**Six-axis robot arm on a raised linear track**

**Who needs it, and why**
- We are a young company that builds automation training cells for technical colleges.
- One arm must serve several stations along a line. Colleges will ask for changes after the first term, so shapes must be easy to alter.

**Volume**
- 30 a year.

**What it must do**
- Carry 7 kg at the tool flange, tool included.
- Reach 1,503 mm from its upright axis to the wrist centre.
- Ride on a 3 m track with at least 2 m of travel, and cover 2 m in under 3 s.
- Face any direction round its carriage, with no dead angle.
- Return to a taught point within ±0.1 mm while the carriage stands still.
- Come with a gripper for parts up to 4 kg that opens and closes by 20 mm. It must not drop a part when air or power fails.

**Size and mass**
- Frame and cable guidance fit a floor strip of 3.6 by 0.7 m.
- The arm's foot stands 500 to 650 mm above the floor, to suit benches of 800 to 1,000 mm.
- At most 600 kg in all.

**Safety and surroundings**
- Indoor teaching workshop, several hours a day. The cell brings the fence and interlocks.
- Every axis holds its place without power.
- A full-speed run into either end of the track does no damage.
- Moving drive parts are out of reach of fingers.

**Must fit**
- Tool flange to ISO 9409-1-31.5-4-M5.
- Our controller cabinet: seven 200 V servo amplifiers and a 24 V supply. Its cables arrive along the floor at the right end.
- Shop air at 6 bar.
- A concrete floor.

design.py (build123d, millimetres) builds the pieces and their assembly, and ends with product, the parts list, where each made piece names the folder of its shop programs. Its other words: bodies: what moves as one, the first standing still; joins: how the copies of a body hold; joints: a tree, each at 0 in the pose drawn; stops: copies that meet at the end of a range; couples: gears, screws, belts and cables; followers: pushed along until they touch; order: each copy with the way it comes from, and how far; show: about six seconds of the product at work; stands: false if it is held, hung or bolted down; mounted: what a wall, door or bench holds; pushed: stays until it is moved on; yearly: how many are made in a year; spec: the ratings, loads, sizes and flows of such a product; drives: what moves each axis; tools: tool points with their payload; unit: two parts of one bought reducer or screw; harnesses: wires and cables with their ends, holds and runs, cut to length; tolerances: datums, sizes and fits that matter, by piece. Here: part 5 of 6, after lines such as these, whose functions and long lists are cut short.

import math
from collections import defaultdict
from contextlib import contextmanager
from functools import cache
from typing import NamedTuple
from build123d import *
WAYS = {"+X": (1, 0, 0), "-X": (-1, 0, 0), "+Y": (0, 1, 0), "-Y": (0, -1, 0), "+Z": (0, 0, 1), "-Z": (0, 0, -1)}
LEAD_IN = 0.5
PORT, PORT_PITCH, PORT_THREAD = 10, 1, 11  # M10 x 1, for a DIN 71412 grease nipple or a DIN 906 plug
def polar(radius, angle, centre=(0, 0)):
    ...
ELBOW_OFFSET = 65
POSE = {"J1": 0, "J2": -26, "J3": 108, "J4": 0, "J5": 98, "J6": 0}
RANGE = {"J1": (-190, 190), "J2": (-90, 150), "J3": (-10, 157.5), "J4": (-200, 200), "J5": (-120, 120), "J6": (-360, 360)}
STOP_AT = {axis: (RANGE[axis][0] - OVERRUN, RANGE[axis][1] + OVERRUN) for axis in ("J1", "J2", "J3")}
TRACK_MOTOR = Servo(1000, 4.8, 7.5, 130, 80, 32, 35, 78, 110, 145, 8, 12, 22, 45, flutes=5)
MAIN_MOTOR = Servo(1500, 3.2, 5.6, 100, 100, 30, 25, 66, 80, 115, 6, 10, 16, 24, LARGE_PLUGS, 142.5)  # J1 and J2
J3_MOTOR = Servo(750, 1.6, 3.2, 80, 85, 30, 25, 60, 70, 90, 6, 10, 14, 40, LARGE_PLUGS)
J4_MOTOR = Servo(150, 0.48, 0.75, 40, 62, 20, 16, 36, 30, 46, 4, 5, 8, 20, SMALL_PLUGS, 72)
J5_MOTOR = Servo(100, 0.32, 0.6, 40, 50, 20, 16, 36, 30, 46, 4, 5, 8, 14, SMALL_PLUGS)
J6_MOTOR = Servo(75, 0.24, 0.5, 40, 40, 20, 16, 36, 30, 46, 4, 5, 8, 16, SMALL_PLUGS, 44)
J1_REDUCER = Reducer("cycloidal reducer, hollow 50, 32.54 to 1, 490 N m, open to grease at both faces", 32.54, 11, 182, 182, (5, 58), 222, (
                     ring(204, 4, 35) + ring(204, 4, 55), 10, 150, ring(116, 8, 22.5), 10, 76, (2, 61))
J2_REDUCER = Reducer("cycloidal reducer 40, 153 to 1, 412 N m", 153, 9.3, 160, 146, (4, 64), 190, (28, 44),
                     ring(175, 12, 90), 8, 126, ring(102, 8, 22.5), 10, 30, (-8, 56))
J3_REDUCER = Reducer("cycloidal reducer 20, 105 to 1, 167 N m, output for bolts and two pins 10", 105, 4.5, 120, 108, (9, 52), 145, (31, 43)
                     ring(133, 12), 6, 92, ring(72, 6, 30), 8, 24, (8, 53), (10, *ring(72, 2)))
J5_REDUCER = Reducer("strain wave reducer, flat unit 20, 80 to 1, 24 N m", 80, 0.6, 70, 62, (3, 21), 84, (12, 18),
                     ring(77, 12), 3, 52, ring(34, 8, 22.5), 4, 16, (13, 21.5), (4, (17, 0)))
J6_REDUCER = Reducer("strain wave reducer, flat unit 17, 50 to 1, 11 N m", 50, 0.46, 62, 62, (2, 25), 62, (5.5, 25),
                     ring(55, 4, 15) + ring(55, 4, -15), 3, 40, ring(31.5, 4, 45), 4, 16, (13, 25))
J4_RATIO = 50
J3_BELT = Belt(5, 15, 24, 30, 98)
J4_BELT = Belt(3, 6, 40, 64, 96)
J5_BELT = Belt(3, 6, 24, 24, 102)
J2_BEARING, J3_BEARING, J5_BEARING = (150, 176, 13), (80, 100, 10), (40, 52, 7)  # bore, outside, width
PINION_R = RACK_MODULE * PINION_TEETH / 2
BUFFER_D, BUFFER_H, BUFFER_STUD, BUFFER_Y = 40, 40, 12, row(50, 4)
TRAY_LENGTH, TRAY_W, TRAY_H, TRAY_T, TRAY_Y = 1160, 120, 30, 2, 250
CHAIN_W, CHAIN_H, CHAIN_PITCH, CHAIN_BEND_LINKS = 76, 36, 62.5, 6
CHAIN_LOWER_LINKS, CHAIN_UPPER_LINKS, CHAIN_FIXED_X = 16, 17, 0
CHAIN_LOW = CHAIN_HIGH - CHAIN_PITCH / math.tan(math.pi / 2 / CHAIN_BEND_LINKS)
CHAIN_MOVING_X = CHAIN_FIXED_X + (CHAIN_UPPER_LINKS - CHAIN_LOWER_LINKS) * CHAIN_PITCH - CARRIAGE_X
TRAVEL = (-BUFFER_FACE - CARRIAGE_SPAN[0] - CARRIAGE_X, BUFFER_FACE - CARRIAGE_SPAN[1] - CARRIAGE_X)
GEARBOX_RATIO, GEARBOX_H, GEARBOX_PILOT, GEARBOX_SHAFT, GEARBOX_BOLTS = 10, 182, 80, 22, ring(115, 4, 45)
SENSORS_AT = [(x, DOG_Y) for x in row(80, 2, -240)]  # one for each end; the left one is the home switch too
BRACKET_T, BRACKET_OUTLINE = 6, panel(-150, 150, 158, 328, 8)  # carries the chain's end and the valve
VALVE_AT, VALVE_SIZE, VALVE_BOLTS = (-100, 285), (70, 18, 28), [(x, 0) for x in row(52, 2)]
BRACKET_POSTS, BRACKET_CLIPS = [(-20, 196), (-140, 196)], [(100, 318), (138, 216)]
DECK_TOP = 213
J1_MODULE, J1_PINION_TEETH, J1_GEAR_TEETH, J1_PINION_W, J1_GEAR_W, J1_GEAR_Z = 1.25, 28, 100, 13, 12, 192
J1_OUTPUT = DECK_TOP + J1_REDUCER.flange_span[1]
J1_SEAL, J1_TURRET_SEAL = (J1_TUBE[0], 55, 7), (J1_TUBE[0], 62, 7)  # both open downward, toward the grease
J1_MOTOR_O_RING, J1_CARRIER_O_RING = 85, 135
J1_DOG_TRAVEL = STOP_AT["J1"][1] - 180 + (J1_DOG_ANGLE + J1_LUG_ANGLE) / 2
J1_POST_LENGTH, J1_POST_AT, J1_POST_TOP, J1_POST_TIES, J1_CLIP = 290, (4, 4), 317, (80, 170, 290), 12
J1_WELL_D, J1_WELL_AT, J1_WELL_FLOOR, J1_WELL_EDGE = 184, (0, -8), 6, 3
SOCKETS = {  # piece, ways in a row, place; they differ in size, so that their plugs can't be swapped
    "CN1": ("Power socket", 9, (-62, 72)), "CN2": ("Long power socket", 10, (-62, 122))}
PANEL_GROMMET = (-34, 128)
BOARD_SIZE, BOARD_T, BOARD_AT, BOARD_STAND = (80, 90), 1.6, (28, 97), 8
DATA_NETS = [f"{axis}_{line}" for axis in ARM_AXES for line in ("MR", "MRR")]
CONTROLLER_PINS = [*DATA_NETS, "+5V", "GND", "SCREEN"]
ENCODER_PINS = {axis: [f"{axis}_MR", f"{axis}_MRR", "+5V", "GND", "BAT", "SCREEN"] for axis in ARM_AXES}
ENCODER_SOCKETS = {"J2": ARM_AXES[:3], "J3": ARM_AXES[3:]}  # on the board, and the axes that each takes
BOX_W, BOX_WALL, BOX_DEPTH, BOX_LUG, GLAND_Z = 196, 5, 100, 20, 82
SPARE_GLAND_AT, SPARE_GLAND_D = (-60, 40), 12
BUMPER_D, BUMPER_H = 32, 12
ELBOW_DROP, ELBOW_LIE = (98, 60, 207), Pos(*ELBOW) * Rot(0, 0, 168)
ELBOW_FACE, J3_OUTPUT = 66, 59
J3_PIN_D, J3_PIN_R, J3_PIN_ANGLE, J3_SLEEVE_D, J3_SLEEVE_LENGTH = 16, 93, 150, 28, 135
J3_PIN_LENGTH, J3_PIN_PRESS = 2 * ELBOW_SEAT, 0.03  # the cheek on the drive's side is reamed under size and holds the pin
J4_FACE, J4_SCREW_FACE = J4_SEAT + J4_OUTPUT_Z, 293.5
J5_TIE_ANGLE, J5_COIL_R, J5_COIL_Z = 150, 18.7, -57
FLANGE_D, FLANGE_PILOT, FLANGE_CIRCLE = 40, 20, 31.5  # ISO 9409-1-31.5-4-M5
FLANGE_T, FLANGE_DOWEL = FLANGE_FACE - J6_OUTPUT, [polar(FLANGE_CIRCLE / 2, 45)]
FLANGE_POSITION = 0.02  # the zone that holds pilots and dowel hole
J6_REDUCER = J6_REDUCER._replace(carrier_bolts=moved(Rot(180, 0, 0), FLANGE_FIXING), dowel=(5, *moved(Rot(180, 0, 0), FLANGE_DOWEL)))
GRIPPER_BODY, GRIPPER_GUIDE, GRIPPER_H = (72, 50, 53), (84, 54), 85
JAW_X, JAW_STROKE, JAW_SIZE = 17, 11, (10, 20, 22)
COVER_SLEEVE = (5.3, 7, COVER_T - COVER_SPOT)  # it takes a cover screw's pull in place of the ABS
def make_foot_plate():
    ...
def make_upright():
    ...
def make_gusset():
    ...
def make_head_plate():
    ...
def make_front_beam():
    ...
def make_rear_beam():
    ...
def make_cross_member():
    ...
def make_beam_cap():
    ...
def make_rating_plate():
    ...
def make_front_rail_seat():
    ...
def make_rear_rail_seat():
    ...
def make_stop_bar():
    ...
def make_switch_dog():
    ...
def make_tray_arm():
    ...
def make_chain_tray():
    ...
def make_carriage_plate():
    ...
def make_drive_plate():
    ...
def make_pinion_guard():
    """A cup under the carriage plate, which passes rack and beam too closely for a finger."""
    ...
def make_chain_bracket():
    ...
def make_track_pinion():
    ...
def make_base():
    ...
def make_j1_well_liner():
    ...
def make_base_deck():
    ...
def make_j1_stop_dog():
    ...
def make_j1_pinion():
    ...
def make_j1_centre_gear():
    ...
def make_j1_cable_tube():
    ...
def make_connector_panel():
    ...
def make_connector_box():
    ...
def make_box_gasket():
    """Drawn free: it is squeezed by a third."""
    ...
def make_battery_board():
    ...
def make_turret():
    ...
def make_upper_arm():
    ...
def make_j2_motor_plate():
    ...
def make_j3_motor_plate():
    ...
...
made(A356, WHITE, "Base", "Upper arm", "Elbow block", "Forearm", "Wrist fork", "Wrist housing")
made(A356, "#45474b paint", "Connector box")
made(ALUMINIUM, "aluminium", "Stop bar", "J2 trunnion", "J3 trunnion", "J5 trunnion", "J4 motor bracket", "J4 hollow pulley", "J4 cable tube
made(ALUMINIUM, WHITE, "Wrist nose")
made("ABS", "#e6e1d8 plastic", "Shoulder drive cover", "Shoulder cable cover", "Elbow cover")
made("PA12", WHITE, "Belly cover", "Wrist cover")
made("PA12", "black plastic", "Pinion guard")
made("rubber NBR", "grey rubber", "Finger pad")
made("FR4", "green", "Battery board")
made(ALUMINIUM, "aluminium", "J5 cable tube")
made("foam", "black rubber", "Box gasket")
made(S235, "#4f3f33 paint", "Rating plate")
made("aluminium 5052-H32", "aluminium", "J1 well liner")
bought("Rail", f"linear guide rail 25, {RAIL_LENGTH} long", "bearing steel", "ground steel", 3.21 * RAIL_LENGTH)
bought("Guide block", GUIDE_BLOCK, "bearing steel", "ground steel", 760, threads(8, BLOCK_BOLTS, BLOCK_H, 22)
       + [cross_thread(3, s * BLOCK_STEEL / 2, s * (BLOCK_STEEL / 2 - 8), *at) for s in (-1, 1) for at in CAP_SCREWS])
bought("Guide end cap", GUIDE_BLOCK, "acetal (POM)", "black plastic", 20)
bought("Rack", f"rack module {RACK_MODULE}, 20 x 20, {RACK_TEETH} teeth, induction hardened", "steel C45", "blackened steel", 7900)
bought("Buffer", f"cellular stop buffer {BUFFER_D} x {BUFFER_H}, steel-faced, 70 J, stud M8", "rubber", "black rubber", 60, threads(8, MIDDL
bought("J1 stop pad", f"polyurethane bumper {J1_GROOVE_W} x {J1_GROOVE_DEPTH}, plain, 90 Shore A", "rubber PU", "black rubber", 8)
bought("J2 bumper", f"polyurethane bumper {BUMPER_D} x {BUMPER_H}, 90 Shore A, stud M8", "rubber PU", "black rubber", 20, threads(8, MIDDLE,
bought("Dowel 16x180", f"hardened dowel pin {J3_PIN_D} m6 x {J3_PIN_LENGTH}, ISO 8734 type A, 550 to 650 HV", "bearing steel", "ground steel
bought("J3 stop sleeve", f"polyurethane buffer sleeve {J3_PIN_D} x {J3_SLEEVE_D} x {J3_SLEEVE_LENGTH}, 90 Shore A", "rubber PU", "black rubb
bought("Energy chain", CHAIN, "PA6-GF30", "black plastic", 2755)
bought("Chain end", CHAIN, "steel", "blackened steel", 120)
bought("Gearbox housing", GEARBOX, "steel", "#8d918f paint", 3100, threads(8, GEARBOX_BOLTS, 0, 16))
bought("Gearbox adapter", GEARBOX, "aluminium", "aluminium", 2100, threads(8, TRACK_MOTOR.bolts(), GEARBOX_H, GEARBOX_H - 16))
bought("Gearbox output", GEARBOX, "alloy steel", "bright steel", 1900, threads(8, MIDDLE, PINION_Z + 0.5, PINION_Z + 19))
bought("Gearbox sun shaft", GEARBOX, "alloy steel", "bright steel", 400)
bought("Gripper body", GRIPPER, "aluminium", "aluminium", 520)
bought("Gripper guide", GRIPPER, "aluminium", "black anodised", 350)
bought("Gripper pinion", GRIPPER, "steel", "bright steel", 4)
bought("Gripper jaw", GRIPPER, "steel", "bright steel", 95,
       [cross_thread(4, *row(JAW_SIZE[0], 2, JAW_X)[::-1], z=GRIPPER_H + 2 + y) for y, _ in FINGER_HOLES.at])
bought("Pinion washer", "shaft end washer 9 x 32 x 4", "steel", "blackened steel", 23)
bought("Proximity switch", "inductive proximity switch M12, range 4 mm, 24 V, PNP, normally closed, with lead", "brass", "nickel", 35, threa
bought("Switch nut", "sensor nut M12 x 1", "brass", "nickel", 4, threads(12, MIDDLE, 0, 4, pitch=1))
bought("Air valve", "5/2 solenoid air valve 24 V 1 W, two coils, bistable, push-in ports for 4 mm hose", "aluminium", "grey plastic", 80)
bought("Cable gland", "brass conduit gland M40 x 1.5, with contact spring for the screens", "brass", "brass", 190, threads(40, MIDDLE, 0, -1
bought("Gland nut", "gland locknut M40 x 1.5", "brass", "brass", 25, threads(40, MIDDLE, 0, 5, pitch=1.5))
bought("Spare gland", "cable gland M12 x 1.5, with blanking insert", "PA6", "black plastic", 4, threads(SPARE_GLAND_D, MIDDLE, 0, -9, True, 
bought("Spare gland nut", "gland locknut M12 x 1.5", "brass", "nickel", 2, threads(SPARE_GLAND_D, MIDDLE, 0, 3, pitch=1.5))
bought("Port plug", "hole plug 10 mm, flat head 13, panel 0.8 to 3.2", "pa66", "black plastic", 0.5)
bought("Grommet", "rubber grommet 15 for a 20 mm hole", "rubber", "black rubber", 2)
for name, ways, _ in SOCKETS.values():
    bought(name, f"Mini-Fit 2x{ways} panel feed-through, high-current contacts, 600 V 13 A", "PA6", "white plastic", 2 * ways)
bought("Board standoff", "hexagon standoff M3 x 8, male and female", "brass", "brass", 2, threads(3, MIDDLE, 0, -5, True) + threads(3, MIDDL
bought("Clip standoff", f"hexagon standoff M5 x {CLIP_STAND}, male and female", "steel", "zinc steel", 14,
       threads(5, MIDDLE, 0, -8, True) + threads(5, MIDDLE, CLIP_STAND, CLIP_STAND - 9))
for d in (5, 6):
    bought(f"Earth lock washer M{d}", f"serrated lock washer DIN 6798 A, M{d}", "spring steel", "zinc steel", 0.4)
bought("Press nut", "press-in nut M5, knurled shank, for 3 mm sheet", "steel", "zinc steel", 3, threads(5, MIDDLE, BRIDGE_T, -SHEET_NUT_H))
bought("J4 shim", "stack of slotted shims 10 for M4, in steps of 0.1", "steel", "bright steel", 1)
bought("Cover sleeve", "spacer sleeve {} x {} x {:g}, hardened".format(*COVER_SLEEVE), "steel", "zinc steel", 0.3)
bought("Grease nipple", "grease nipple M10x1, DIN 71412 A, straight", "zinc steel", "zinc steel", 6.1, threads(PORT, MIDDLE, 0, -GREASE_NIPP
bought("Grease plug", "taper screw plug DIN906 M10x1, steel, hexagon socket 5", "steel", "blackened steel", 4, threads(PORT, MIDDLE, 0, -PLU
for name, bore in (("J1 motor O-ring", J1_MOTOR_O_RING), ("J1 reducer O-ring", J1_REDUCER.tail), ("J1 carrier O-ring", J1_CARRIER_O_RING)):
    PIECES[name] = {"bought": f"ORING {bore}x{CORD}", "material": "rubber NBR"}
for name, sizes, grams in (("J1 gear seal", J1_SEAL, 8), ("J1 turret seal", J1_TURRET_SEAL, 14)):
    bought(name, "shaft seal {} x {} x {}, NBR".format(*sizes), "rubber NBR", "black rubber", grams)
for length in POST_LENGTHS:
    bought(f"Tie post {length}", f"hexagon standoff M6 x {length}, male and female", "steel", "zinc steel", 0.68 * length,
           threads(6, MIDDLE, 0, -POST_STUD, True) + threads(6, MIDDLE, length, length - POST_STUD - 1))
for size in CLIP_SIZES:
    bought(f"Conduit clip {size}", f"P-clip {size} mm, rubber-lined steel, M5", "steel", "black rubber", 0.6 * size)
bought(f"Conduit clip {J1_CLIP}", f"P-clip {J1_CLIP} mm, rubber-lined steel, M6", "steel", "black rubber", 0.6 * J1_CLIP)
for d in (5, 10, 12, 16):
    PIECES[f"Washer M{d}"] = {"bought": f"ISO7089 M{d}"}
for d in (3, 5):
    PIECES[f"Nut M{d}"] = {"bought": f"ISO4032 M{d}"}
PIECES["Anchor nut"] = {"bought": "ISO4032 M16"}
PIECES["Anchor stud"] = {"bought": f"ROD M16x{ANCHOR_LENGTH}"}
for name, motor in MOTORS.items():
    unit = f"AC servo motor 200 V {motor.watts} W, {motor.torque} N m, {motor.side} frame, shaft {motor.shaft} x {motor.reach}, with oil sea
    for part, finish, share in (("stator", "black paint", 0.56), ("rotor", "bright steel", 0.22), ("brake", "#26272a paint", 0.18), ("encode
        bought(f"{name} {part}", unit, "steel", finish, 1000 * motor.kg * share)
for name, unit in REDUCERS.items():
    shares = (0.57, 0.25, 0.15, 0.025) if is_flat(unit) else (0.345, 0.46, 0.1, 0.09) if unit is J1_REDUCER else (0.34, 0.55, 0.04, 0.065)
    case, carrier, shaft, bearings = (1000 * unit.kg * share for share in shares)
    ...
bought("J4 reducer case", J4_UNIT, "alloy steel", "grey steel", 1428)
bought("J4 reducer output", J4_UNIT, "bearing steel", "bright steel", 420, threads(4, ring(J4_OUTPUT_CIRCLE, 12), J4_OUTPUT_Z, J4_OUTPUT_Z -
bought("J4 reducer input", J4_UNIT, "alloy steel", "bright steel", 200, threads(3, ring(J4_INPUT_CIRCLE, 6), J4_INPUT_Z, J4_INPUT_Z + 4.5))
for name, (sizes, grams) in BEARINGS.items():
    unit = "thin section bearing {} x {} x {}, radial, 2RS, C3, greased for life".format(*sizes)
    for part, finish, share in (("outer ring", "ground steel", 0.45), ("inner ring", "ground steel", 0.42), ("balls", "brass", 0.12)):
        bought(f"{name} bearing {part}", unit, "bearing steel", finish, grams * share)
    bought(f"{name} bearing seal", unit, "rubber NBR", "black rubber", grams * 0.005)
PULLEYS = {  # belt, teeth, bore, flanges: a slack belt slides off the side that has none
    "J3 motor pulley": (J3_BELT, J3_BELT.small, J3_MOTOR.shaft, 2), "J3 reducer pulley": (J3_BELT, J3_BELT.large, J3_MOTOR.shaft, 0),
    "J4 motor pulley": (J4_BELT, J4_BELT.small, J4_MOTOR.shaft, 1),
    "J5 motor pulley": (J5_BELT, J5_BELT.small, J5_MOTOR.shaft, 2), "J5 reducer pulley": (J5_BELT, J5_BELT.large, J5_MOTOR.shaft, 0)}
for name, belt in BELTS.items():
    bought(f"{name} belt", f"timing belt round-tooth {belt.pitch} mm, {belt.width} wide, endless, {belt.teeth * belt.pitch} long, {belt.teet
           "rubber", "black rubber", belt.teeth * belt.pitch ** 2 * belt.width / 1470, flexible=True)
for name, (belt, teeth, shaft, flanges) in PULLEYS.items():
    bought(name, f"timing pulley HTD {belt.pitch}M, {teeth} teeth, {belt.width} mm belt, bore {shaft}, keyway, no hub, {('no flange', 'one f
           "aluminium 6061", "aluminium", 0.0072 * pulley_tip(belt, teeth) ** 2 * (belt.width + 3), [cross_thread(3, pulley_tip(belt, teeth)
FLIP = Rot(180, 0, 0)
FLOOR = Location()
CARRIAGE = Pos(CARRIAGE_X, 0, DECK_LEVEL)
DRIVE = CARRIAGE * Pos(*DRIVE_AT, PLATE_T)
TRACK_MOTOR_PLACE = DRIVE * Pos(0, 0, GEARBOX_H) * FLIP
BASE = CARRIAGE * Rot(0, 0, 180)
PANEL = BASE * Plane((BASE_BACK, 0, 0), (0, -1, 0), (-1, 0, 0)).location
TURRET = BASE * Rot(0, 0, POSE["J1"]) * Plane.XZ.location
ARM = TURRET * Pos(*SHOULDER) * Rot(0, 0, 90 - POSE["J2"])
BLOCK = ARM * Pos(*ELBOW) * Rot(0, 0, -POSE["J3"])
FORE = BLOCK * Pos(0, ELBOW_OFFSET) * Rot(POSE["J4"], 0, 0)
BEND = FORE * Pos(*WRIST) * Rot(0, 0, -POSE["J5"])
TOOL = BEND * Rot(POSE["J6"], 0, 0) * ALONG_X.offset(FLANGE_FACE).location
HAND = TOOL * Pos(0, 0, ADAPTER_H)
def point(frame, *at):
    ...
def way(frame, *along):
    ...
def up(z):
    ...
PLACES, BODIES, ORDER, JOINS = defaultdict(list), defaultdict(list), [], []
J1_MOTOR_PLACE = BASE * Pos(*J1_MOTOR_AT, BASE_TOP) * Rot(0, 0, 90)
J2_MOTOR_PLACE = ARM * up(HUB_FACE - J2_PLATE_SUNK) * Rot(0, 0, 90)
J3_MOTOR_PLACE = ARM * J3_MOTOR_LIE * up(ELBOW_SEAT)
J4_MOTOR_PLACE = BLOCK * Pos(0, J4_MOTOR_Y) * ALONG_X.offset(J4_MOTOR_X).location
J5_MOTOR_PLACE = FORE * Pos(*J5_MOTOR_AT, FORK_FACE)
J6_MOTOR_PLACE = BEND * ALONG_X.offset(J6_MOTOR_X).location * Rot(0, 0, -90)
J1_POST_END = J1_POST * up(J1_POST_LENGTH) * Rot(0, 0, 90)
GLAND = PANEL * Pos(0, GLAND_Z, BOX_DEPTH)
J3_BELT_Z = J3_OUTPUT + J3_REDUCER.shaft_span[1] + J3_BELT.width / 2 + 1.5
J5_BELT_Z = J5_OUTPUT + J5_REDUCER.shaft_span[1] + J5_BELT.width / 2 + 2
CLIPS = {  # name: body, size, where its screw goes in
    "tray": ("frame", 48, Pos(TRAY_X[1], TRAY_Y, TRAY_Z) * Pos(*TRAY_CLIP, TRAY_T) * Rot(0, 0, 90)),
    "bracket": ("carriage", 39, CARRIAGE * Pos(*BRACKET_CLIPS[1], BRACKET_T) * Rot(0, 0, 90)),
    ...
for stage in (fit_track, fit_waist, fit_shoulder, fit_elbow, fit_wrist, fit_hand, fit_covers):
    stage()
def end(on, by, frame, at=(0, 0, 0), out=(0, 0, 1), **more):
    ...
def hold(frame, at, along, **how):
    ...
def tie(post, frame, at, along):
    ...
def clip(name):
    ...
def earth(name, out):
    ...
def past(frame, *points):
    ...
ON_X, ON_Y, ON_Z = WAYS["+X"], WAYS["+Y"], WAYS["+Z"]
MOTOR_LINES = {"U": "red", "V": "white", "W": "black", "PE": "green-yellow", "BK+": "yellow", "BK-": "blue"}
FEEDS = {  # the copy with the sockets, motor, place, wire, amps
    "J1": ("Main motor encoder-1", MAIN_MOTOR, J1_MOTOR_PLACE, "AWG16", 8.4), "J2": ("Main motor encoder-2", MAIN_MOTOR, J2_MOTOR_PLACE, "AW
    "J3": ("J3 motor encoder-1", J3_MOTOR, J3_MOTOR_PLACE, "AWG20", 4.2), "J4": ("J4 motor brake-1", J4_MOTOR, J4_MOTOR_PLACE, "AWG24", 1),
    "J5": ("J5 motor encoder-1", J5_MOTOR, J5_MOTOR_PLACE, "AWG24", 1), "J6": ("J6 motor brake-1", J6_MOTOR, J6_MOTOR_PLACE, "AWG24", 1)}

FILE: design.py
def power_lines():
    """Axis, motor pin, net, panel socket and its pin, colour and amps of each motor and brake line."""
    for k, (axis, (*_, amps)) in enumerate(FEEDS.items()):
        for pin, (line, colour) in enumerate(MOTOR_LINES.items(), 1):
            load = 0 if line == "PE" else 0.4 if "BK" in line else amps
            yield axis, pin, line if line == "PE" else f"{axis}_{line}", f"CN{k % 2 + 1}", 6 * (k // 2) + pin, colour, load


def cable(kind, d, to, cores=(), source="controller", prefix="", skip=0, pins=()):
    """cores: net, colour and amps, on `pins` or from pin 1 onward; at the source they lie `skip` pins later."""
    numbered = zip(pins or range(1, len(cores) + 1), cores)
    return {"kind": kind, "d": d, "from": source, "to": to,
            **({"cores": [[net, f"{prefix}{pin + skip}", str(pin), colour, amps] for pin, (net, colour, amps) in numbered]} if cores else {})}


def power_plugs(level, out, **more):
    """Mini-Fit Plus, with high-current contacts."""
    return {name: end(f"{socket}-1", f"Mini-Fit 2x{ways}", PANEL, (*at, level), out, row=way(PANEL, *ON_Y), amps=13, mm2=1.5, **more)
            for name, (socket, ways, at) in SOCKETS.items()}


ENCODER_CORES = [("blue", 0.01), ("violet", 0.01), ("red", 0.07), ("black", 0.07), ("orange", 0.01), ("grey", 0)]  # the last is the screen's drain wire


def arm_harness():
    panel_open = {"fitted_in_place": True, "after": "Battery board-1"}
    ends = power_plugs(SOCKET_SPAN[0], WAYS["-Z"], **panel_open)
    ends |= {f"board {ref}": {"board": "Battery board-1", "ref": ref, "keyed": "marked sleeve", **panel_open} for ref in ENCODER_SOCKETS}
    wires = [[net, f"{socket}.{contact}", f"{axis} power.{pin}", f"{'AWG24' if 'BK' in net else FEEDS[axis][3]} PTFE flex 600 V {colour}", amps]
             for axis, pin, net, socket, contact, colour, amps in power_lines() if (axis, net) != ("J6", "PE")]
    for axis, (on, motor, place, *_) in FEEDS.items():
        for name, plug, socket in zip(("power", "encoder"), motor.plugs, motor_sockets(motor)):
            ends[f"{axis} {name}"] = end(on, plug, place * socket, row=way(place * socket, *ON_X), **({"after": on} if motor in (MAIN_MOTOR, J6_MOTOR) else {}))
    cables = [cable("5x0.08 screened FEP robot cable 600 V, twisted pairs, drain wire", 2.6, f"{axis} encoder",
                    [(net, *core) for net, core in zip(ENCODER_PINS[axis], ENCODER_CORES)], f"board {ref}", skip=k * len(ENCODER_CORES))
              for ref, axes in ENCODER_SOCKETS.items() for k, axis in enumerate(axes)]
    cheek, tube = ARM * ELBOW_LIE, BEND * Rot(0, 0, J5_TIE_ANGLE)
    # The earth of J6 bonds each link on its way, by a ring whose barrel is sized for both wires: 0.08 ohm from the panel to the wrist.
    # The forearm is bolted to the fork, and the wrist housing by its nose to the J6 motor, on bare faces.
    bonds = {"turret earth": way(TURRET, *ON_Y), "upper arm earth": way(cheek, -1, 1, 0), "elbow earth": way(BLOCK, *ON_X), "fork earth": way(FORE, -1, 0, 0)}
    ends |= {name: earth(name, out) | {"mm2": 4} for name, out in bonds.items()}
    chain = ["CN2.16", *(f"{name}.1" for name in bonds), "J6 power.4"]
    wires += [["PE", a, b, f"{'AWG20' if b == chain[-1] else 'AWG16'} PTFE flex 600 V green-yellow"] for a, b in zip(chain, chain[1:])]
    wound = 450 + J5_TIE_ANGLE - POSE["J5"]  # from one and a third turns to two over the range of J5
    coil = [(*polar(min(J5_COIL_R + angle / 12, 30), -angle), J5_COIL_Z + 5 * angle / wound) for angle in range(wound, 20, -45)]
    # From two turns to three over the range of J1; the outer one rises out of the well to its tie.
    spiral = [(*polar(78 - angle / 18, 90 - angle, J1_WELL_AT), max(42 - angle / 4, 13)) for angle in range(0, 850, 30)]
    post = {f"J1 post {k}": tie(f"{J1_POST_LENGTH}-1", TURRET, (-J1_POST_AT[0], level, -J1_POST_AT[1]), ON_Y) for k, level in enumerate(J1_POST_TIES, 1)}
    holds = {"base": tie("40-3", BASE, (-45, 70, 48), ON_X),
             "spiral": hold(J1_POST_END, clip_centre(J1_CLIP), ON_Y, by=f"Conduit clip {J1_CLIP}-1", after=f"Conduit clip {J1_CLIP}-1"),
             **post,
             "turret": tie("40-4", TURRET, (52, 346, -122), ON_Y),
             "hub": tie("120-1", ARM, (57, 10, -62), ON_Z),
             "cheek": tie("40-5", cheek, (112, 24, -118), ON_X),
             "elbow": tie("100-1", BLOCK, (2, 0, -14), ON_Z),
             "fork": tie("60-1", FORE, (653, 0, -10), ON_Z),
             "coil": clip("coil"),
             "wrist": hold(tube, (J5_COIL_R, 0, J5_COIL_Z), ON_Y, tie="J5 cable tube-1"),
             "panel": hold(PANEL, (*PANEL_GROMMET, 16), ON_Z)}
    runs = [["CN1", 160, *past(BASE, (-110, 72, 80), (-70, 92, 92), (-80, 88, 50)), "base"],  # long enough to be plugged outside the window
            ["CN2", 190, *past(BASE, (-105, 66, 135), (-70, 72, 130), (-88, 66, 70)), "base"],
            ["board J2", 110, *past(PANEL, (-8, 88, 45), (-30, 120, 48)), "panel"], ["board J3", 65, *past(PANEL, (-4, 111, 36), (-18, 119, 50)), "panel"],
            {"via": ["panel", 230, *past(PANEL, (*PANEL_GROMMET, -8)),
                     *past(BASE, (-140, 36, 108), (-139, 42, 52), (-122, 64, 34), (-88, 76, 38)), "base"], "cover": "tape"},
            # The J1 motor is plugged while the waist still hangs above the base.
            *({"via": [f"J1 {name}", 230, *past(BASE, (x, 85, 34), (-45, 108, 45), (0, 108, 66), (0, 78, 56)), "base"], "cover": "tape"}
              for name, x in (("power", -68), ("encoder", -85))),
            # The bundle is greased in its braid. It passes J1 untwisted on the post, and lies loose on each other axis that it crosses.
            {"via": ["base", 880, *past(BASE, *spiral), "spiral", 90, *past(TURRET, (-20, 22, 16), (-21, 36, 7), (-9, 55, -2)), "J1 post 1", 90, "J1 post 2", 120, "J1 post 3",
                     176, *past(TURRET, (10, 312, -20), (50, 308, -62), (54, 314, -104)), "turret"], "cover": "braid"},
            {"via": ["turret", 255, *past(TURRET, (66, 396, -142), (112, 440, -146)), *past(ARM, (38, 6, -130), (58, 10, -96)), "hub"], "cover": "braid"},
            ["turret earth", 75, *past(TURRET, (34, 382, -132), (50, 382, -122)), "turret"],
            *({"via": [f"J2 {name}", length, *past(ARM, (x, 55, -62), (22, 58, -34), (54, 54, -22), (62, 26, -32)), "hub"], "dressed": name == "power"}
              for name, length, x in (("power", 160, 11), ("encoder", 178, -9))),
            {"via": ["hub", 470, *past(ARM, (76, 14, -26), (130, 24, -16), (260, 44, -36)), *past(cheek, (215, 24, -57), (175, 30, -80), (150, 28, -108)), "cheek"], "cover": "braid"},
            ["J3 power", 130, *past(cheek, (165, 8, -105)), "cheek"], ["J3 encoder", 155, *past(cheek, (160, 8, -105)), "cheek"],
            ["upper arm earth", 85, *past(cheek, (80, 58, -130), (68, 44, -126), (84, 31, -120)), "cheek"],
            {"via": ["cheek", 216, *past(cheek, (58, 24, -124), (14, 8, -114), (0, 0, -80)), "elbow"], "cover": "braid"},
            *([f"J4 {name}", 185, *past(BLOCK, (120, 44, z), (70, 30, 16), (20, 8, 18)), "elbow"] for name, z in (("power", -4), ("encoder", 5))),
            ["elbow earth", 70, *past(BLOCK, (6, -12, 32), (5, -4, 12)), "elbow"],
            {"via": ["elbow", 740, *past(BLOCK, (16, 14, 22), (80, 60, 20), (200, ELBOW_OFFSET, 0)), *past(FORE, (310, 0, 0), (600, 0, 12), (640, 0, 14)), "fork"], "cover": "braid"},
            ["J5 power", 70, *past(FORE, (672, 0, -54), (657, 0, -40)), "fork"], ["J5 encoder", 90, *past(FORE, (680, -10, -54), (657, -3, -40)), "fork"],
            ["fork earth", 115, *past(FORE, (700, 20, -53), (664, 12, -46)), "fork"],
            {"via": ["fork", 130, *past(FORE, (656, -10, -42), (690, -24, -54)), "coil", 335, *past(tube, *coil), "wrist"], "cover": "braid"},
            ["J6 power", 70, *past(BEND, (5, -1, -42), (3, -9, -50), (-9, -14, -56)), "wrist"],
            ["J6 encoder", 78, *past(BEND, (7, 2, -40), (3, -11, -52), (-15, -9, -58)), "wrist"]]
    return {"name": "Arm", "after": "Finger-2", "ends": ends, "holds": holds, "runs": runs, "wires": wires, "cables": cables}


def machine_harness():
    valve, inside = CARRIAGE * Pos(*VALVE_AT, BRACKET_T), {"by": "strip", "body": "carriage", "along": way(GLAND * FLIP)}
    box_open = {"fitted_in_place": True, "after": "@connector panel"}
    ends = {"controller": {"by": "open", "at": [1800, 250, 25], "out": [-1, 0, 0]},
            **{name: {**inside, "at": point(GLAND, x, y, -16)} for name, x, y in (("CN1 jacket", -1, -3), ("CN2 jacket", -1, 3), ("signal", 8, 0))},
            **power_plugs(SOCKET_SPAN[1], ON_Z, **box_open),
            "board": {"board": "Battery board-1", "ref": "J1", **box_open},
            "base earth": earth("base earth", way(CARRIAGE, 1, -0.6, 0)), "frame earth": earth("frame earth", [0, 0, -1]),
            "track motor": end("Track motor stator-1", "M23 12", TRACK_MOTOR_PLACE * TRACK_SOCKET, exit=way(CARRIAGE, 1, 0, -0.8)),
            **{f"track switch {k}": end(f"Proximity switch-{k}", "lead", CARRIAGE, (*at, SENSOR_TOP)) for k, at in enumerate(SENSORS_AT, 1)},
            "coils": end("Air valve-1", "M8 3", valve, (-VALVE_SIZE[0] / 2, 0, 7), WAYS["-X"]),
            "air": end("Air valve-1", "fitting", valve, (-20, 0, 22), WAYS["-X"]),
            **{f"valve {port}": end("Air valve-1", "fitting", valve, (20, y, 22), ON_X) for port, y in (("A", -4), ("B", 4))},
            **{f"gripper {port}": end("Gripper guide-1", "fitting", HAND, (AIR_PORT_X, y, 77), WAYS["-X"]) for port, y in (("A", -6), ("B", 6))},
            "reeds": end("Gripper guide-1", "M8 4", HAND, (-GRIPPER_GUIDE[0] / 2, 0, GRIPPER_SOCKET_Z), WAYS["-X"])}
    holds = {**{name: clip(name) for name in CLIPS if name != "coil"},
             "fixed end": hold(FLOOR, (CHAIN_FIXED_X + 32, TRAY_Y, CHAIN_LOW), WAYS["-X"], tie="Chain end-1"),
             "moving end": hold(CARRIAGE, (CHAIN_MOVING_X + 32, TRAY_Y, -CHAIN_H / 2), WAYS["-X"], tie="Chain end-2"),
             "foot": hold(PLACES["Anchor stud"][5], (0, 34, -22), ON_X, tie="Anchor stud-6"),
             "gland": hold(GLAND, (0, 0, 40), ON_Z, by="Cable gland-1"),
             "bend": hold(GLAND, (70, -25, 135), (1, -0.3, 0.4)),
             "box": hold(PANEL, (-BOX_W / 2, 45, 75), ON_Z, by="tape", on="Connector box-1"),  # it keeps the earth lead above the stop bar
             "post": hold(CARRIAGE * Pos(*BRACKET_POSTS[1]), (0, -13, 28), ON_X, tie="Tie post 40-2"),
             "first post": hold(CARRIAGE * Pos(*BRACKET_POSTS[0]), (0, -13, 28), ON_X, tie="Tie post 40-1"),
             "hand": hold(HAND, (-92, 0, 70), ON_X)}
    trunk, outer = "conduit 36", "conduit 25"
    runs = [{"via": ["controller", 484, "foot", 890, [1190, 215, 32], [1020, 140, 26], [830, 160, 100], [745, 235, 270], "tray"], "cover": trunk},
            {"via": ["tray", 610, "fixed end"], "cover": "ties"},
            {"via": ["fixed end", 2465, "moving end"], "chain": True},
            ["moving end", 134, "bracket"],
            {"via": ["bracket", 320, *past(CARRIAGE, (280, 215, 42)), "bend", 125, "gland"], "cover": "conduit 29"},
            # These tails let the box come off far enough for a hand to reach the plugs and the cells.
            ["gland", 56.2, "CN1 jacket", 170, *past(PANEL, (0, 45, 55), (-40, 40, 75), (-66, 62, 66)), "CN1"],
            ["gland", 56.2, "CN2 jacket", 170, *past(PANEL, (-25, 92, 60), (-62, 92, 80), (-68, 122, 66)), "CN2"],
            ["gland", 57, "signal", 165, *past(PANEL, (30, 70, 58), (65, 88, 60), (36, 100, 52)), "board"],
            ["bend", 250, *past(CARRIAGE, (365, -5, 62), (305, -78, 55)), "box", 140, *past(CARRIAGE, (190, -118, 40), (150, -152, 25)), "base earth"],
            ["tray", 150, "frame earth"],
            {"via": ["bracket", 500, *past(CARRIAGE, (215, 250, 50), (215, 205, 125), (120, 186, 95)), "first post", 121, "post"], "cover": "ties"},
            ["post", 315, *past(CARRIAGE, (-205, 170, 70), (-260, 150, 160)), "track motor"],
            *(["post", length, *past(CARRIAGE, (-195, 130, 16), (-205, -20, 20), (x + 8, y + 22, 52)), f"track switch {k}"]
              for k, ((x, y), length) in enumerate(zip(SENSORS_AT, (395, 365)), 1)),
            ["post", 170, *past(CARRIAGE, (-205, 235, 22)), "coils"], ["post", 180, *past(CARRIAGE, (-190, 235, 30)), "air"],
            ["first post", 250, *past(CARRIAGE, (-55, 215, 34), (-10, 270, 34)), "carriage"],
            ["valve A", 183, "carriage"], ["valve B", 183, "carriage"],
            {"via": ["carriage", 1080, *past(TURRET, (-250, 55, 340), (-340, 120, 480), (-400, 190, 330), (-220, 220, 190)), "waist"], "cover": outer},
            {"via": ["waist", 348, *past(TURRET, (125, 235, 185), (185, 330, 190)), "shoulder"], "cover": outer},
            {"via": ["shoulder", 975, *past(TURRET, (20, 450, 200), (-110, 510, 200)), *past(ARM, (320, 140, 190), (440, 100, 170)), "elbow"], "cover": outer},
            {"via": ["elbow", 560, *past(ARM, (560, -100, 170)), *past(BLOCK, (200, -20, 150), (130, 110, 120)), "guide"], "cover": outer},
            {"via": ["guide", 608, *past(FORE, (290, 110, 32), (420, 135, 115), (570, 115, 28)), "fork"], "cover": outer},
            {"via": ["fork", 560, *past(FORE, (745, 95, 70), (800, 10, 160), (850, -85, 90)), "neck",
                     230, *past(HAND, (-75, 28, -14), (-134, 8, 28)), "hand"], "cover": "sleeve"},
            ["hand", 41, "gripper A"], ["hand", 41, "gripper B"], ["hand", 21, "reeds"]]
    lines = {name: [(net, contact, 1.5 if amps > 5 or net == "PE" else 0.75 if amps > 1 else 0.5, colour, amps)
                    for _, _, net, socket, contact, colour, amps in power_lines() if socket == name] for name in ("CN1", "CN2")}
    supplies = {"+5V": ("red", 0.45), "GND": ("black", 0.45), "SCREEN": ("grey", 0)}
    signals = [(net, *supplies.get(net, ("violet" if net.endswith("RR") else "blue", 0.01))) for net in CONTROLLER_PINS]
    wires = [*([net, f"{name} jacket.{contact}", f"{name}.{contact}", f"{mm2} mm2 600 V {colour}", amps] for name in lines for net, contact, mm2, colour, amps in lines[name]),
             *([net, f"signal.{k}", f"board.{k}", f"0.25 mm2 {colour}", amps] for k, (net, colour, amps) in enumerate(signals, 1)),
             *(["PE", f"controller.PE{k}", f"{name} earth.1", "2.5 mm2 flex green-yellow"] for k, name in enumerate(("base", "frame"), 1))]
    feed = [("+24V", "brown", 0.05), ("0V", "blue", 0.05)]
    cables = [  # the first four are hybrids, named by their thinnest cores; each thicker core has its size beside its colour
        *(cable("18x0.5 screened drag chain cable 600 V", 13, f"{name} jacket",
                [(net, f"{colour} {mm2} mm2", amps) for net, _, mm2, colour, amps in lines[name]], prefix=prefix) for name, prefix in zip(lines, "PQ")),
        cable("14x0.25 screened drag chain cable, twisted pairs, drain wire", 8.4, "signal",
              [(net, colour if net in DATA_NETS else f"{colour} 1 mm2", amps) for net, colour, amps in signals], prefix="S"),
        cable("11x0.34 screened hybrid servo drag chain cable 600 V, encoder pairs twisted in a screen of their own", 12, "track motor",
              [*((f"T_{line}", f"{MOTOR_LINES[line]} 1.5 mm2", 5.6) for line in "UVW"), ("PE", "green-yellow 1.5 mm2", 0), ("T_BK+", "yellow", 0.8), ("T_BK-", "blue", 0.8),
               ("T_5V", "pink", 0.1), ("T_GND", "grey", 0.1), ("T_MR", "orange", 0.01), ("T_MRR", "violet", 0.01),
               ("T_BAT", "brown", 0.01), ("SCREEN", "green", 0)], prefix="T"),
        *(cable("3x0.25 drag chain cable", 4, f"track switch {k}", [*feed, (f"LIMIT_{side}", "black", 0.01)], prefix=side) for k, side in enumerate("LR", 1)),
        # M8 plugs to IEC 60947-5-2: 1 brown, 2 white, 3 blue for 0 V, 4 black; one of three poles has no pin 2.
        cable("3x0.25 drag chain cable", 4, "coils", [("GRIP", "brown", 0.05), feed[1], ("RELEASE", "black", 0.05)], prefix="V", pins=(1, 3, 4)),
        cable("4x0.14 robot cable", 4, "reeds", [feed[0], ("SHUT", "white", 0.01), feed[1], ("OPEN", "black", 0.01)], prefix="H"),
        cable("black PU hose 4", 4, "air"),
        *(cable("black PU hose 4", 4, f"gripper {port}", source=f"valve {port}") for port in "AB")]
    return {"name": "Machine", "ends": ends, "holds": holds, "runs": runs, "wires": wires, "cables": cables}


HARNESSES = [arm_harness(), machine_harness()]


# ---------------------------------------------------------------- assembly

def placed(name, piece):
    return [place * piece for place in PLACES[name]]


if __name__ == "__main__":
    assembly = Compound(children=[
        *placed("Foot plate", make_foot_plate()),  # Foot plate
        *placed("Upright", make_upright()),  # Upright
        *placed("Gusset", make_gusset()),  # Gusset
        *placed("Head plate", make_head_plate()),  # Head plate
        *placed("Anchor stud", make_anchor_stud()),  # Anchor stud
        *placed("Washer M16", make_ring(17, 30, 3)),  # Washer M16
        *placed("Anchor nut", make_nut(16, 24, 14.8)),  # Anchor nut
        *placed("Rear beam", make_rear_beam()),  # Rear beam
        *placed("Cross member", make_cross_member()),  # Cross member
        *placed("Front beam", make_front_beam()),  # Front beam
        *placed("Rear rail seat", make_rear_rail_seat()),  # Rear rail seat
        *placed("Beam cap", make_beam_cap()),  # Beam cap
        *placed("Front rail seat", make_front_rail_seat()),  # Front rail seat
        *placed("Screw M8x20", make_screw(8, 20)),  # Screw M8x20
        *placed("Rail", make_rail()),  # Rail
        *placed("Screw M6x20", make_screw(6, 20)),  # Screw M6x20
        *placed("Rack", make_rack()),  # Rack
        *placed("Switch dog", make_switch_dog()),  # Switch dog
        *placed("Screw M5x12", make_screw(5, 12)),  # Screw M5x12
        *placed("Guide block", make_guide_block()),  # Guide block
        *placed("Guide end cap", make_guide_end_cap()),  # Guide end cap
        *placed("Screw M3x16", make_screw(3, 16)),  # Screw M3x16
        *placed("Stop bar", make_stop_bar()),  # Stop bar
        *placed("Screw M8x80", make_screw(8, 80)),  # Screw M8x80
        *placed("Buffer", make_buffer(BUFFER_D, BUFFER_H)),  # Buffer
        *placed("Tray arm", make_tray_arm()),  # Tray arm
        *placed("Screw M6x12", make_screw(6, 12)),  # Screw M6x12
        *placed("Chain tray", make_chain_tray()),  # Chain tray
        *placed("Button screw M5x8", make_button_screw(5, 8)),  # Button screw M5x8
        *placed("Energy chain", make_energy_chain()),  # Energy chain
        *placed("Chain end", make_chain_end()),  # Chain end
        *placed("Button screw M5x12", make_button_screw(5, 12)),  # Button screw M5x12
        *placed("Nut M5", make_nut(5, 8, 4.7)),  # Nut M5
        *placed("Carriage plate", make_carriage_plate()),  # Carriage plate
        *placed("Proximity switch", make_proximity_switch()),  # Proximity switch
        *placed("Switch nut", make_nut(12, 17, 4)),  # Switch nut
        *placed("Dowel 6x16", make_dowel(6, 16)),  # Dowel 6x16
        *placed("Diamond dowel 6x16", make_diamond_dowel(6, 16, 8)),  # Diamond dowel 6x16
        *placed("Pinion guard", make_pinion_guard()),  # Pinion guard
        *placed("Screw M5x20", make_screw(5, 20)),  # Screw M5x20
        *placed("Dowel 10x24", make_dowel(10, 24)),  # Dowel 10x24
        *placed("Diamond dowel 10x24", make_diamond_dowel(10, 24, 12)),  # Diamond dowel 10x24
        *placed("Screw M8x25", make_screw(8, 25)),  # Screw M8x25
        *placed("Chain bracket", make_chain_bracket()),  # Chain bracket
        *placed("Air valve", make_air_valve()),  # Air valve
        *placed("Tie post 40", make_standoff(6, 10, 40, POST_STUD)),  # Tie post 40
        *placed("Screw M6x16", make_screw(6, 16)),  # Screw M6x16
        *placed("Drive plate", make_drive_plate()),  # Drive plate
        *placed("Gearbox housing", make_gearbox_housing()),  # Gearbox housing
        *placed("Gearbox adapter", make_gearbox_adapter()),  # Gearbox adapter
        *placed("Gearbox output", make_gearbox_output()),  # Gearbox output
        *placed("Gearbox sun shaft", make_gearbox_sun_shaft()),  # Gearbox sun shaft
        *placed("Screw M8x16", make_screw(8, 16)),  # Screw M8x16
        *placed("Track pinion", make_track_pinion()),  # Track pinion
        *placed("Pinion washer", make_ring(9, 32, 4)),  # Pinion washer
        *placed("Track motor rotor", make_rotor(TRACK_MOTOR)),  # Track motor rotor
        *placed("Track motor stator", make_stator(TRACK_MOTOR)),  # Track motor stator
        *placed("Track motor brake", make_brake(TRACK_MOTOR)),  # Track motor brake
        *placed("Track motor encoder", make_encoder(TRACK_MOTOR)),  # Track motor encoder
        *placed("Washer M10", make_ring(10.5, 20, 2)),  # Washer M10
        *placed("Screw M10x25", make_screw(10, 25)),  # Screw M10x25
        *placed("Base", make_base()),  # Base
        *placed("J1 well liner", make_j1_well_liner()),  # J1 well liner
        *placed("Washer M12", make_ring(13, 24, 2.5)),  # Washer M12
        *placed("Screw M12x35", make_screw(12, 35)),  # Screw M12x35
        *placed("Turret", make_turret()),  # Turret
        *placed("J1 reducer case", make_reducer_case(J1_REDUCER)),  # J1 reducer case
        *placed("J1 reducer carrier", make_reducer_carrier(J1_REDUCER)),  # J1 reducer carrier
        *placed("J1 reducer input", make_j1_reducer_input()),  # J1 reducer input
        *placed("J1 output seal", make_output_seal(J1_REDUCER)),  # J1 output seal
        *placed("J1 main bearing", make_main_bearing(J1_REDUCER)),  # J1 main bearing
        *placed("Screw M10x60", make_screw(10, 60)),  # Screw M10x60
        *placed("J1 centre gear", make_j1_centre_gear()),  # J1 centre gear
        *placed("Screw M4x12", make_screw(4, 12)),  # Screw M4x12
        *placed("J1 gear seal", make_lip_seal(*J1_SEAL)),  # J1 gear seal
        *placed("J1 turret seal", make_lip_seal(*J1_TURRET_SEAL)),  # J1 turret seal

        *placed("J1 carrier O-ring", make_o_ring(J1_CARRIER_O_RING)),  # J1 carrier O-ring
        *placed("Base deck", make_base_deck()),  # Base deck
        *placed("J1 stop pad", make_stop_pad()),  # J1 stop pad
        *placed("J1 stop dog", make_j1_stop_dog()),  # J1 stop dog
        *placed("J1 reducer O-ring", make_o_ring(J1_REDUCER.tail)),  # J1 reducer O-ring
        *placed("Grease nipple", make_grease_nipple_nipple()),  # Grease nipple
        *placed("Grease plug", make_set_screw(PORT, PLUG_LENGTH)),  # Grease plug
        *placed("Screw M10x35", make_screw(10, 35)),  # Screw M10x35
        *placed("J1 cable tube", make_j1_cable_tube()),  # J1 cable tube
        *placed("Tie post 290", make_standoff(6, 10, J1_POST_LENGTH, POST_STUD)),  # Tie post 290
        *placed("Conduit clip 12", make_conduit_clip(J1_CLIP, 6)),  # Conduit clip 12
        *placed("J1 motor O-ring", make_o_ring(J1_MOTOR_O_RING)),  # J1 motor O-ring
        *placed("Main motor rotor", make_rotor(MAIN_MOTOR)),  # Main motor rotor
        *placed("Main motor stator", make_stator(MAIN_MOTOR)),  # Main motor stator
        *placed("Main motor brake", make_brake(MAIN_MOTOR)),  # Main motor brake
        *placed("Main motor encoder", make_encoder(MAIN_MOTOR)),  # Main motor encoder
        *placed("J1 pinion", make_j1_pinion()),  # J1 pinion
        *placed("Set screw M3x4", make_set_screw(3, 4)),  # Set screw M3x4
        *placed("J2 bumper", make_buffer(BUMPER_D, BUMPER_H)),  # J2 bumper
        *placed("Connector panel", make_connector_panel()),  # Connector panel
        *placed("Power socket", make_power_socket("CN1")),  # Power socket
        *placed("Long power socket", make_power_socket("CN2")),  # Long power socket
        *placed("Grommet", make_grommet()),  # Grommet
        *placed("Board standoff", make_standoff(3, 5.5, BOARD_STAND, 5)),  # Board standoff
        *placed("Nut M3", make_nut(3, 5.5, 2.4)),  # Nut M3
        *placed("Battery board", make_battery_board()),  # Battery board
        *placed("Screw M3x6", make_screw(3, 6)),  # Screw M3x6
        *placed("Button screw M4x8", make_button_screw(4, 8)),  # Button screw M4x8
        *placed("Upper arm", make_upper_arm()),  # Upper arm
        *placed("Tie post 120", make_standoff(6, 10, 120, POST_STUD)),  # Tie post 120
        *placed("J2 bearing outer ring", make_bearing_ring(J2_BEARING, outer=True)),  # J2 bearing outer ring
        *placed("J2 bearing balls", make_bearing_balls(J2_BEARING)),  # J2 bearing balls
        *placed("J2 bearing inner ring", make_bearing_ring(J2_BEARING, outer=False)),  # J2 bearing inner ring
        *placed("J2 bearing seal", make_bearing_seal(J2_BEARING)),  # J2 bearing seal
        *placed("Button screw M6x8", make_button_screw(6, 8)),  # Button screw M6x8
        *placed("J3 stop sleeve", make_ring(J3_PIN_D, J3_SLEEVE_D, J3_SLEEVE_LENGTH, LEAD_IN)),  # J3 stop sleeve
        *placed("Dowel 16x180", make_dowel(J3_PIN_D, J3_PIN_LENGTH)),  # Dowel 16x180
        *placed("Diamond dowel 8x24", make_diamond_dowel(8, 24, 12)),  # Diamond dowel 8x24
        *placed("Diamond dowel 10x20", make_diamond_dowel(10, 20, ELBOW_FACE - J3_OUTPUT)),  # Diamond dowel 10x20
        *placed("J2 motor plate", make_j2_motor_plate()),  # J2 motor plate
        *placed("Screw M6x25", make_screw(6, 25)),  # Screw M6x25
        *placed("J2 reducer case", make_reducer_case(J2_REDUCER)),  # J2 reducer case
        *placed("J2 reducer carrier", make_reducer_carrier(J2_REDUCER)),  # J2 reducer carrier
        *placed("J2 reducer input", make_j2_reducer_input()),  # J2 reducer input
        *placed("J2 output seal", make_output_seal(J2_REDUCER)),  # J2 output seal
        *placed("J2 main bearing", make_main_bearing(J2_REDUCER)),  # J2 main bearing
        *placed("Screw M10x65", make_screw(10, 65)),  # Screw M10x65
        *placed("Shoulder bridge", make_shoulder_bridge()),  # Shoulder bridge
        *placed("Press nut", make_press_nut()),  # Press nut
        *placed("Screw M8x30", make_screw(8, 30)),  # Screw M8x30
        *placed("J2 trunnion", make_j2_trunnion()),  # J2 trunnion
        *placed("Elbow block", make_elbow_block()),  # Elbow block
        *placed("Tie post 100", make_standoff(6, 10, 100, POST_STUD)),  # Tie post 100
        *placed("J3 bearing outer ring", make_bearing_ring(J3_BEARING, outer=True)),  # J3 bearing outer ring
        *placed("J3 bearing balls", make_bearing_balls(J3_BEARING)),  # J3 bearing balls
        *placed("J3 bearing inner ring", make_bearing_ring(J3_BEARING, outer=False)),  # J3 bearing inner ring
        *placed("J3 bearing seal", make_bearing_seal(J3_BEARING)),  # J3 bearing seal
        *placed("J4 reducer case", make_j4_reducer_case()),  # J4 reducer case
        *placed("J4 reducer output", make_j4_reducer_output()),  # J4 reducer output
        *placed("J4 reducer input", make_j4_reducer_input()),  # J4 reducer input
        *placed("J4 hollow pulley", make_j4_hollow_pulley()),  # J4 hollow pulley
        *placed("Screw M3x12", make_screw(3, 12)),  # Screw M3x12
        *placed("Screw M4x20", make_screw(4, 20)),  # Screw M4x20
        *placed("J4 belt", make_belt(J4_BELT)),  # J4 belt
        *placed("J4 motor bracket", make_j4_motor_bracket()),  # J4 motor bracket
        *placed("J4 motor rotor", make_rotor(J4_MOTOR)),  # J4 motor rotor
        *placed("J4 motor stator", make_stator(J4_MOTOR)),  # J4 motor stator
        *placed("J4 motor brake", make_brake(J4_MOTOR)),  # J4 motor brake
        *placed("J4 motor encoder", make_encoder(J4_MOTOR)),  # J4 motor encoder
        *placed("J4 motor pulley", make_pulley(*PULLEYS["J4 motor pulley"])),  # J4 motor pulley
        *placed("J4 shim", make_shim()),  # J4 shim
        *placed("J3 reducer case", make_reducer_case(J3_REDUCER)),  # J3 reducer case
        *placed("J3 reducer carrier", make_reducer_carrier(J3_REDUCER)),  # J3 reducer carrier
        *placed("J3 reducer input", make_j3_reducer_input()),  # J3 reducer input
        *placed("J3 output seal", make_output_seal(J3_REDUCER)),  # J3 output seal
        *placed("J3 main bearing", make_main_bearing(J3_REDUCER)),  # J3 main bearing
        *placed("J3 reducer pulley", make_pulley(*PULLEYS["J3 reducer pulley"])),  # J3 reducer pulley
        *placed("Screw M8x60", make_screw(8, 60)),  # Screw M8x60
        *placed("J3 motor plate", make_j3_motor_plate()),  # J3 motor plate
        *placed("J3 motor rotor", make_rotor(J3_MOTOR)),  # J3 motor rotor
        *placed("J3 motor stator", make_stator(J3_MOTOR)),  # J3 motor stator
        *placed("J3 motor brake", make_brake(J3_MOTOR)),  # J3 motor brake
        *placed("J3 motor encoder", make_encoder(J3_MOTOR)),  # J3 motor encoder
        *placed("J3 motor pulley", make_pulley(*PULLEYS["J3 motor pulley"])),  # J3 motor pulley
        *placed("J3 belt", make_belt(J3_BELT)),  # J3 belt
        *placed("Elbow bridge", make_elbow_bridge()),  # Elbow bridge
        *placed("J3 trunnion", make_j3_trunnion()),  # J3 trunnion
        *placed("Forearm", make_forearm()),  # Forearm
        *placed("J4 cable tube", make_j4_cable_tube()),  # J4 cable tube
        *placed("Dowel 4x12", make_dowel(4, 12)),  # Dowel 4x12
        *placed("Screw M4x16", make_screw(4, 16)),  # Screw M4x16
        *placed("Wrist fork", make_wrist_fork()),  # Wrist fork
        *placed("Tie post 60", make_standoff(6, 10, 60, POST_STUD)),  # Tie post 60
        *placed("Wrist housing", make_wrist_housing()),  # Wrist housing
        *placed("J5 reducer case", make_reducer_case(J5_REDUCER)),  # J5 reducer case
        *placed("J5 reducer carrier", make_reducer_carrier(J5_REDUCER)),  # J5 reducer carrier
        *placed("J5 reducer input", make_j5_reducer_input()),  # J5 reducer input
        *placed("J5 output seal", make_output_seal(J5_REDUCER)),  # J5 output seal
        *placed("J5 main bearing", make_main_bearing(J5_REDUCER)),  # J5 main bearing
        *placed("J5 reducer pulley", make_pulley(*PULLEYS["J5 reducer pulley"])),  # J5 reducer pulley
        *placed("J5 motor plate", make_j5_motor_plate()),  # J5 motor plate
        *placed("J5 motor rotor", make_rotor(J5_MOTOR)),  # J5 motor rotor
        *placed("J5 motor stator", make_stator(J5_MOTOR)),  # J5 motor stator
        *placed("J5 motor brake", make_brake(J5_MOTOR)),  # J5 motor brake
        *placed("J5 motor encoder", make_encoder(J5_MOTOR)),  # J5 motor encoder
        *placed("Screw M4x10", make_screw(4, 10)),  # Screw M4x10
        *placed("J5 motor pulley", make_pulley(*PULLEYS["J5 motor pulley"])),  # J5 motor pulley
        *placed("J5 belt", make_belt(J5_BELT)),  # J5 belt
        *placed("Wrist nose", make_wrist_nose()),  # Wrist nose
        *placed("J6 motor rotor", make_rotor(J6_MOTOR)),  # J6 motor rotor
        *placed("J6 motor stator", make_stator(J6_MOTOR)),  # J6 motor stator
        *placed("J6 motor brake", make_brake(J6_MOTOR)),  # J6 motor brake
        *placed("J6 motor encoder", make_encoder(J6_MOTOR)),  # J6 motor encoder
        *placed("J6 reducer case", make_reducer_case(J6_REDUCER)),  # J6 reducer case
        *placed("J6 reducer carrier", make_reducer_carrier(J6_REDUCER)),  # J6 reducer carrier
        *placed("J6 reducer input", make_j6_reducer_input()),  # J6 reducer input
        *placed("J6 output seal", make_output_seal(J6_REDUCER)),  # J6 output seal
        *placed("J6 main bearing", make_main_bearing(J6_REDUCER)),  # J6 main bearing
        *placed("Screw M3x35", make_screw(3, 35)),  # Screw M3x35
        *placed("J5 cable tube", make_j5_cable_tube()),  # J5 cable tube
        *placed("J5 bearing outer ring", make_bearing_ring(J5_BEARING, outer=True)),  # J5 bearing outer ring
        *placed("J5 bearing balls", make_bearing_balls(J5_BEARING)),  # J5 bearing balls
        *placed("J5 bearing inner ring", make_bearing_ring(J5_BEARING, outer=False)),  # J5 bearing inner ring
        *placed("J5 bearing seal", make_bearing_seal(J5_BEARING)),  # J5 bearing seal
        *placed("J5 trunnion", make_j5_trunnion()),  # J5 trunnion
        *placed("Screw M3x10", make_screw(3, 10)),  # Screw M3x10
        *placed("Tool flange", make_tool_flange()),  # Tool flange
        *placed("Screw M5x25", make_screw(5, 25)),  # Screw M5x25
        *placed("Dowel 5x20", make_dowel(5, 20)),  # Dowel 5x20
        *placed("Hand adapter", make_hand_adapter()),  # Hand adapter
        *placed("Conduit clip 5", make_conduit_clip(5)),  # Conduit clip 5
        *placed("Conduit clip 9", make_conduit_clip(9)),  # Conduit clip 9
        *placed("Button screw M5x10", make_button_screw(5, 10)),  # Button screw M5x10
        *placed("Gripper body", make_gripper_body()),  # Gripper body
        *placed("Gripper guide", make_gripper_guide()),  # Gripper guide
        *placed("Gripper pinion", make_gripper_pinion()),  # Gripper pinion
        *placed("Gripper jaw", make_gripper_jaw()),  # Gripper jaw
        *placed("Finger", make_finger()),  # Finger
        *placed("Finger pad", make_finger_pad()),  # Finger pad
        *placed("Connector box", make_connector_box()),  # Connector box
        *placed("Cable gland", make_cable_gland()),  # Cable gland
        *placed("Gland nut", make_nut(40, 46, 5)),  # Gland nut
        *placed("Spare gland", make_spare_gland()),  # Spare gland
        *placed("Spare gland nut", make_nut(SPARE_GLAND_D, 15, 3)),  # Spare gland nut
        *placed("Box gasket", make_box_gasket()),  # Box gasket
        *placed("Port plug", make_port_plug()),  # Port plug
        *placed("Rating plate", make_rating_plate()),  # Rating plate
        *placed("Screw M5x30", make_screw(5, 30)),  # Screw M5x30
        *placed("Earth lock washer M5", make_ring(5.3, 10, WASHER_T)),  # Earth lock washer M5
        *placed("Earth lock washer M6", make_ring(6.4, 11, WASHER_T)),  # Earth lock washer M6
        *placed("Shoulder drive cover", make_shoulder_drive_cover()),  # Shoulder drive cover
        *placed("Elbow cover", make_elbow_cover()),  # Elbow cover
        *placed("Wrist cover", make_wrist_cover()),  # Wrist cover
        *placed("Screw M3x25", make_screw(3, 25)),  # Screw M3x25
        *placed("Cover sleeve", make_ring(*COVER_SLEEVE)),  # Cover sleeve
        *placed("Shoulder cable cover", make_shoulder_cable_cover()),  # Shoulder cable cover
        *placed("Belly cover", make_belly_cover()),  # Belly cover
        *placed("Forearm hatch", make_forearm_hatch()),  # Forearm hatch
        *placed("Blanking plate", make_blanking_plate()),  # Blanking plate
        *placed("Button screw M3x8", make_button_screw(3, 8)),  # Button screw M3x8
        *placed("Clip standoff", make_standoff(5, 10, CLIP_STAND, 8)),  # Clip standoff
        *placed("Washer M5", make_ring(5.3, 10, WASHER_T)),  # Washer M5
        *placed("Conduit clip 33", make_conduit_clip(33)),  # Conduit clip 33
        *placed("Conduit clip 39", make_conduit_clip(39)),  # Conduit clip 39
        *placed("Conduit clip 48", make_conduit_clip(48)),  # Conduit clip 48
    ])

# ---------------------------------------------------------------- product

AXES = {  # on, moves, place, direction there
    "J1": ("carriage", "turret", BASE * up(J1_OUTPUT), (0, 0, 1)),
    "J2": ("turret", "upper arm", ARM, (0, 0, -1)),
    "J3": ("upper arm", "elbow", BLOCK, (0, 0, -1)),
    "J4": ("elbow", "forearm", FORE * Pos(J4_FACE, 0), (1, 0, 0)),
    "J5": ("forearm", "wrist", BEND, (0, 0, -1)),
    "J6": ("wrist", "flange", TOOL, (0, 0, 1))}
SHAFTS = {  # what spins inside a drive: on, place
    "track pinion": ("carriage", DRIVE), "track rotor": ("carriage", DRIVE * up(GEARBOX_H)),
    "J1 input": ("carriage", BASE * up(J1_GEAR_Z)), "J1 rotor": ("carriage", J1_MOTOR_PLACE),
    "J2 rotor": ("upper arm", J2_MOTOR_PLACE),
    "J3 input": ("upper arm", BLOCK * up(J3_BELT_Z)), "J3 rotor": ("upper arm", J3_MOTOR_PLACE),
    "J4 input": ("elbow", PLACES["J4 reducer input"][0]), "J4 rotor": ("elbow", J4_MOTOR_PLACE),
    "J5 input": ("forearm", BEND * up(J5_BELT_Z)), "J5 rotor": ("forearm", J5_MOTOR_PLACE),
    "J6 rotor": ("wrist", J6_MOTOR_PLACE), "gripper pinion": ("flange", HAND * up(GRIPPER_H - 20))}
GEARING = {  # motor copies, motor, ratio in all, efficiency, what the reducer bears (rated, peak)
    "J1": ("Main motor {}-1", MAIN_MOTOR, J1_REDUCER.ratio * J1_GEAR_TEETH / J1_PINION_TEETH, 0.8, (490, 1225)),
    "J2": ("Main motor {}-2", MAIN_MOTOR, J2_REDUCER.ratio, 0.8, (412, 1029)),
    "J3": ("J3 motor {}-1", J3_MOTOR, J3_REDUCER.ratio * J3_BELT.large / J3_BELT.small, 0.8, (167, 412)),
    "J4": ("J4 motor {}-1", J4_MOTOR, J4_RATIO * J4_BELT.large / J4_BELT.small, 0.55, (39, 98)),
    "J5": ("J5 motor {}-1", J5_MOTOR, J5_REDUCER.ratio, 0.68, (24, 51)),
    "J6": ("J6 motor {}-1", J6_MOTOR, J6_REDUCER.ratio, 0.68, (11, 23))}
TRACK_FORCE = TRACK_MOTOR.torque * GEARBOX_RATIO * 0.88 / (PINION_R / 1000)


def reduction(axis, shaft, ratio, output="carrier"):
    return {"follows": shaft, "drive": axis, "ratio": ratio, "between": [f"{axis} reducer input-1", f"{axis} reducer {output}-1"], "unit": True}


def belt_stage(axis, *pulleys):
    return {"follows": f"{axis} rotor", "drive": f"{axis} input", "between": list(pulleys), "belt": f"{axis} belt-1"}


def stops(joint, ends, moving, *met):
    return [{"joint": joint, "at": at - POSE.get(joint, 0), "between": [moving, other]} for at, other in zip(ends, met)]


def pose(seconds, **axes):
    return {"move": {name: value - POSE.get(name, 0) for name, value in axes.items()}, "seconds": seconds}


def flange_tolerances(*pilots):
    """ISO 9409-1 has a round dowel beside its pilot, so the two are held in close position. Pilots: diameter, height, band."""
    fits = [*(([d / 2, 0, z], band) for d, z, band in pilots), ([*FLANGE_DOWEL[0], FLANGE_T / 2], "H7")]
    return {"general": "ISO 2768-mK", "datums": [[*polar(FLANGE_D / 2 - 1, 20), 0], fits[0][0]],
            "features": [{"at": at, "size": band, "position": FLANGE_POSITION} for at, band in fits]}


product = {
    "name": "Six-axis arm on a raised linear track",
    "yearly": 30,
    "pieces": PIECES,
    "bodies": dict(BODIES),
    "joins": JOINS,

    "joints": [
        {"name": "track", "type": "slide", "on": "frame", "moves": "carriage", "at": point(CARRIAGE), "axis": [1, 0, 0], "range": list(TRAVEL)},
        *({"name": name, "type": "hinge", "on": on, "moves": moves, "at": point(place), "axis": way(place, *axis), "range": [end - POSE[name] for end in (RANGE | STOP_AT)[name]]}
          for name, (on, moves, place, axis) in AXES.items()),
        {"name": "J1 dog", "type": "hinge", "on": "carriage", "moves": "J1 dog", "at": point(BASE * up(DECK_TOP)), "axis": way(BASE), "range": [-J1_DOG_TRAVEL, J1_DOG_TRAVEL]},
        *({"name": name, "type": "slide", "on": "flange", "moves": body, "at": point(HAND, s * JAW_X, 0, GRIPPER_H), "axis": way(HAND, -s, 0, 0), "range": [0, JAW_STROKE]}
          for name, body, s in (("grip", "jaw 1", 1), ("second jaw", "jaw 2", -1))),
        *({"name": name, "type": "hinge", "on": on, "moves": name, "at": point(place), "axis": way(place)} for name, (on, place) in SHAFTS.items())],
    # The controller limits J4 to J6, and keeps the arm off its own base and track: J2 reaches its forward stop only with J1 turned off the track.
    "stops": [*stops("track", TRAVEL, "Carriage plate-1", f"Buffer-{len(BUFFER_Y) + 1}", "Buffer-1"),
              *stops("J1", STOP_AT["J1"], "J1 stop dog-1", "J1 stop pad-1", "J1 stop pad-2"),
              *stops("J2", STOP_AT["J2"], "Upper arm-1", "J2 bumper-1", "J2 bumper-3"),
              *stops("J3", STOP_AT["J3"], "Elbow block-1", "J3 stop sleeve-1", "J3 stop sleeve-1")],
    "followers": [{"joint": "J1 dog", "between": ["J1 stop dog-1", "Turret-1"], "pushed": True}],
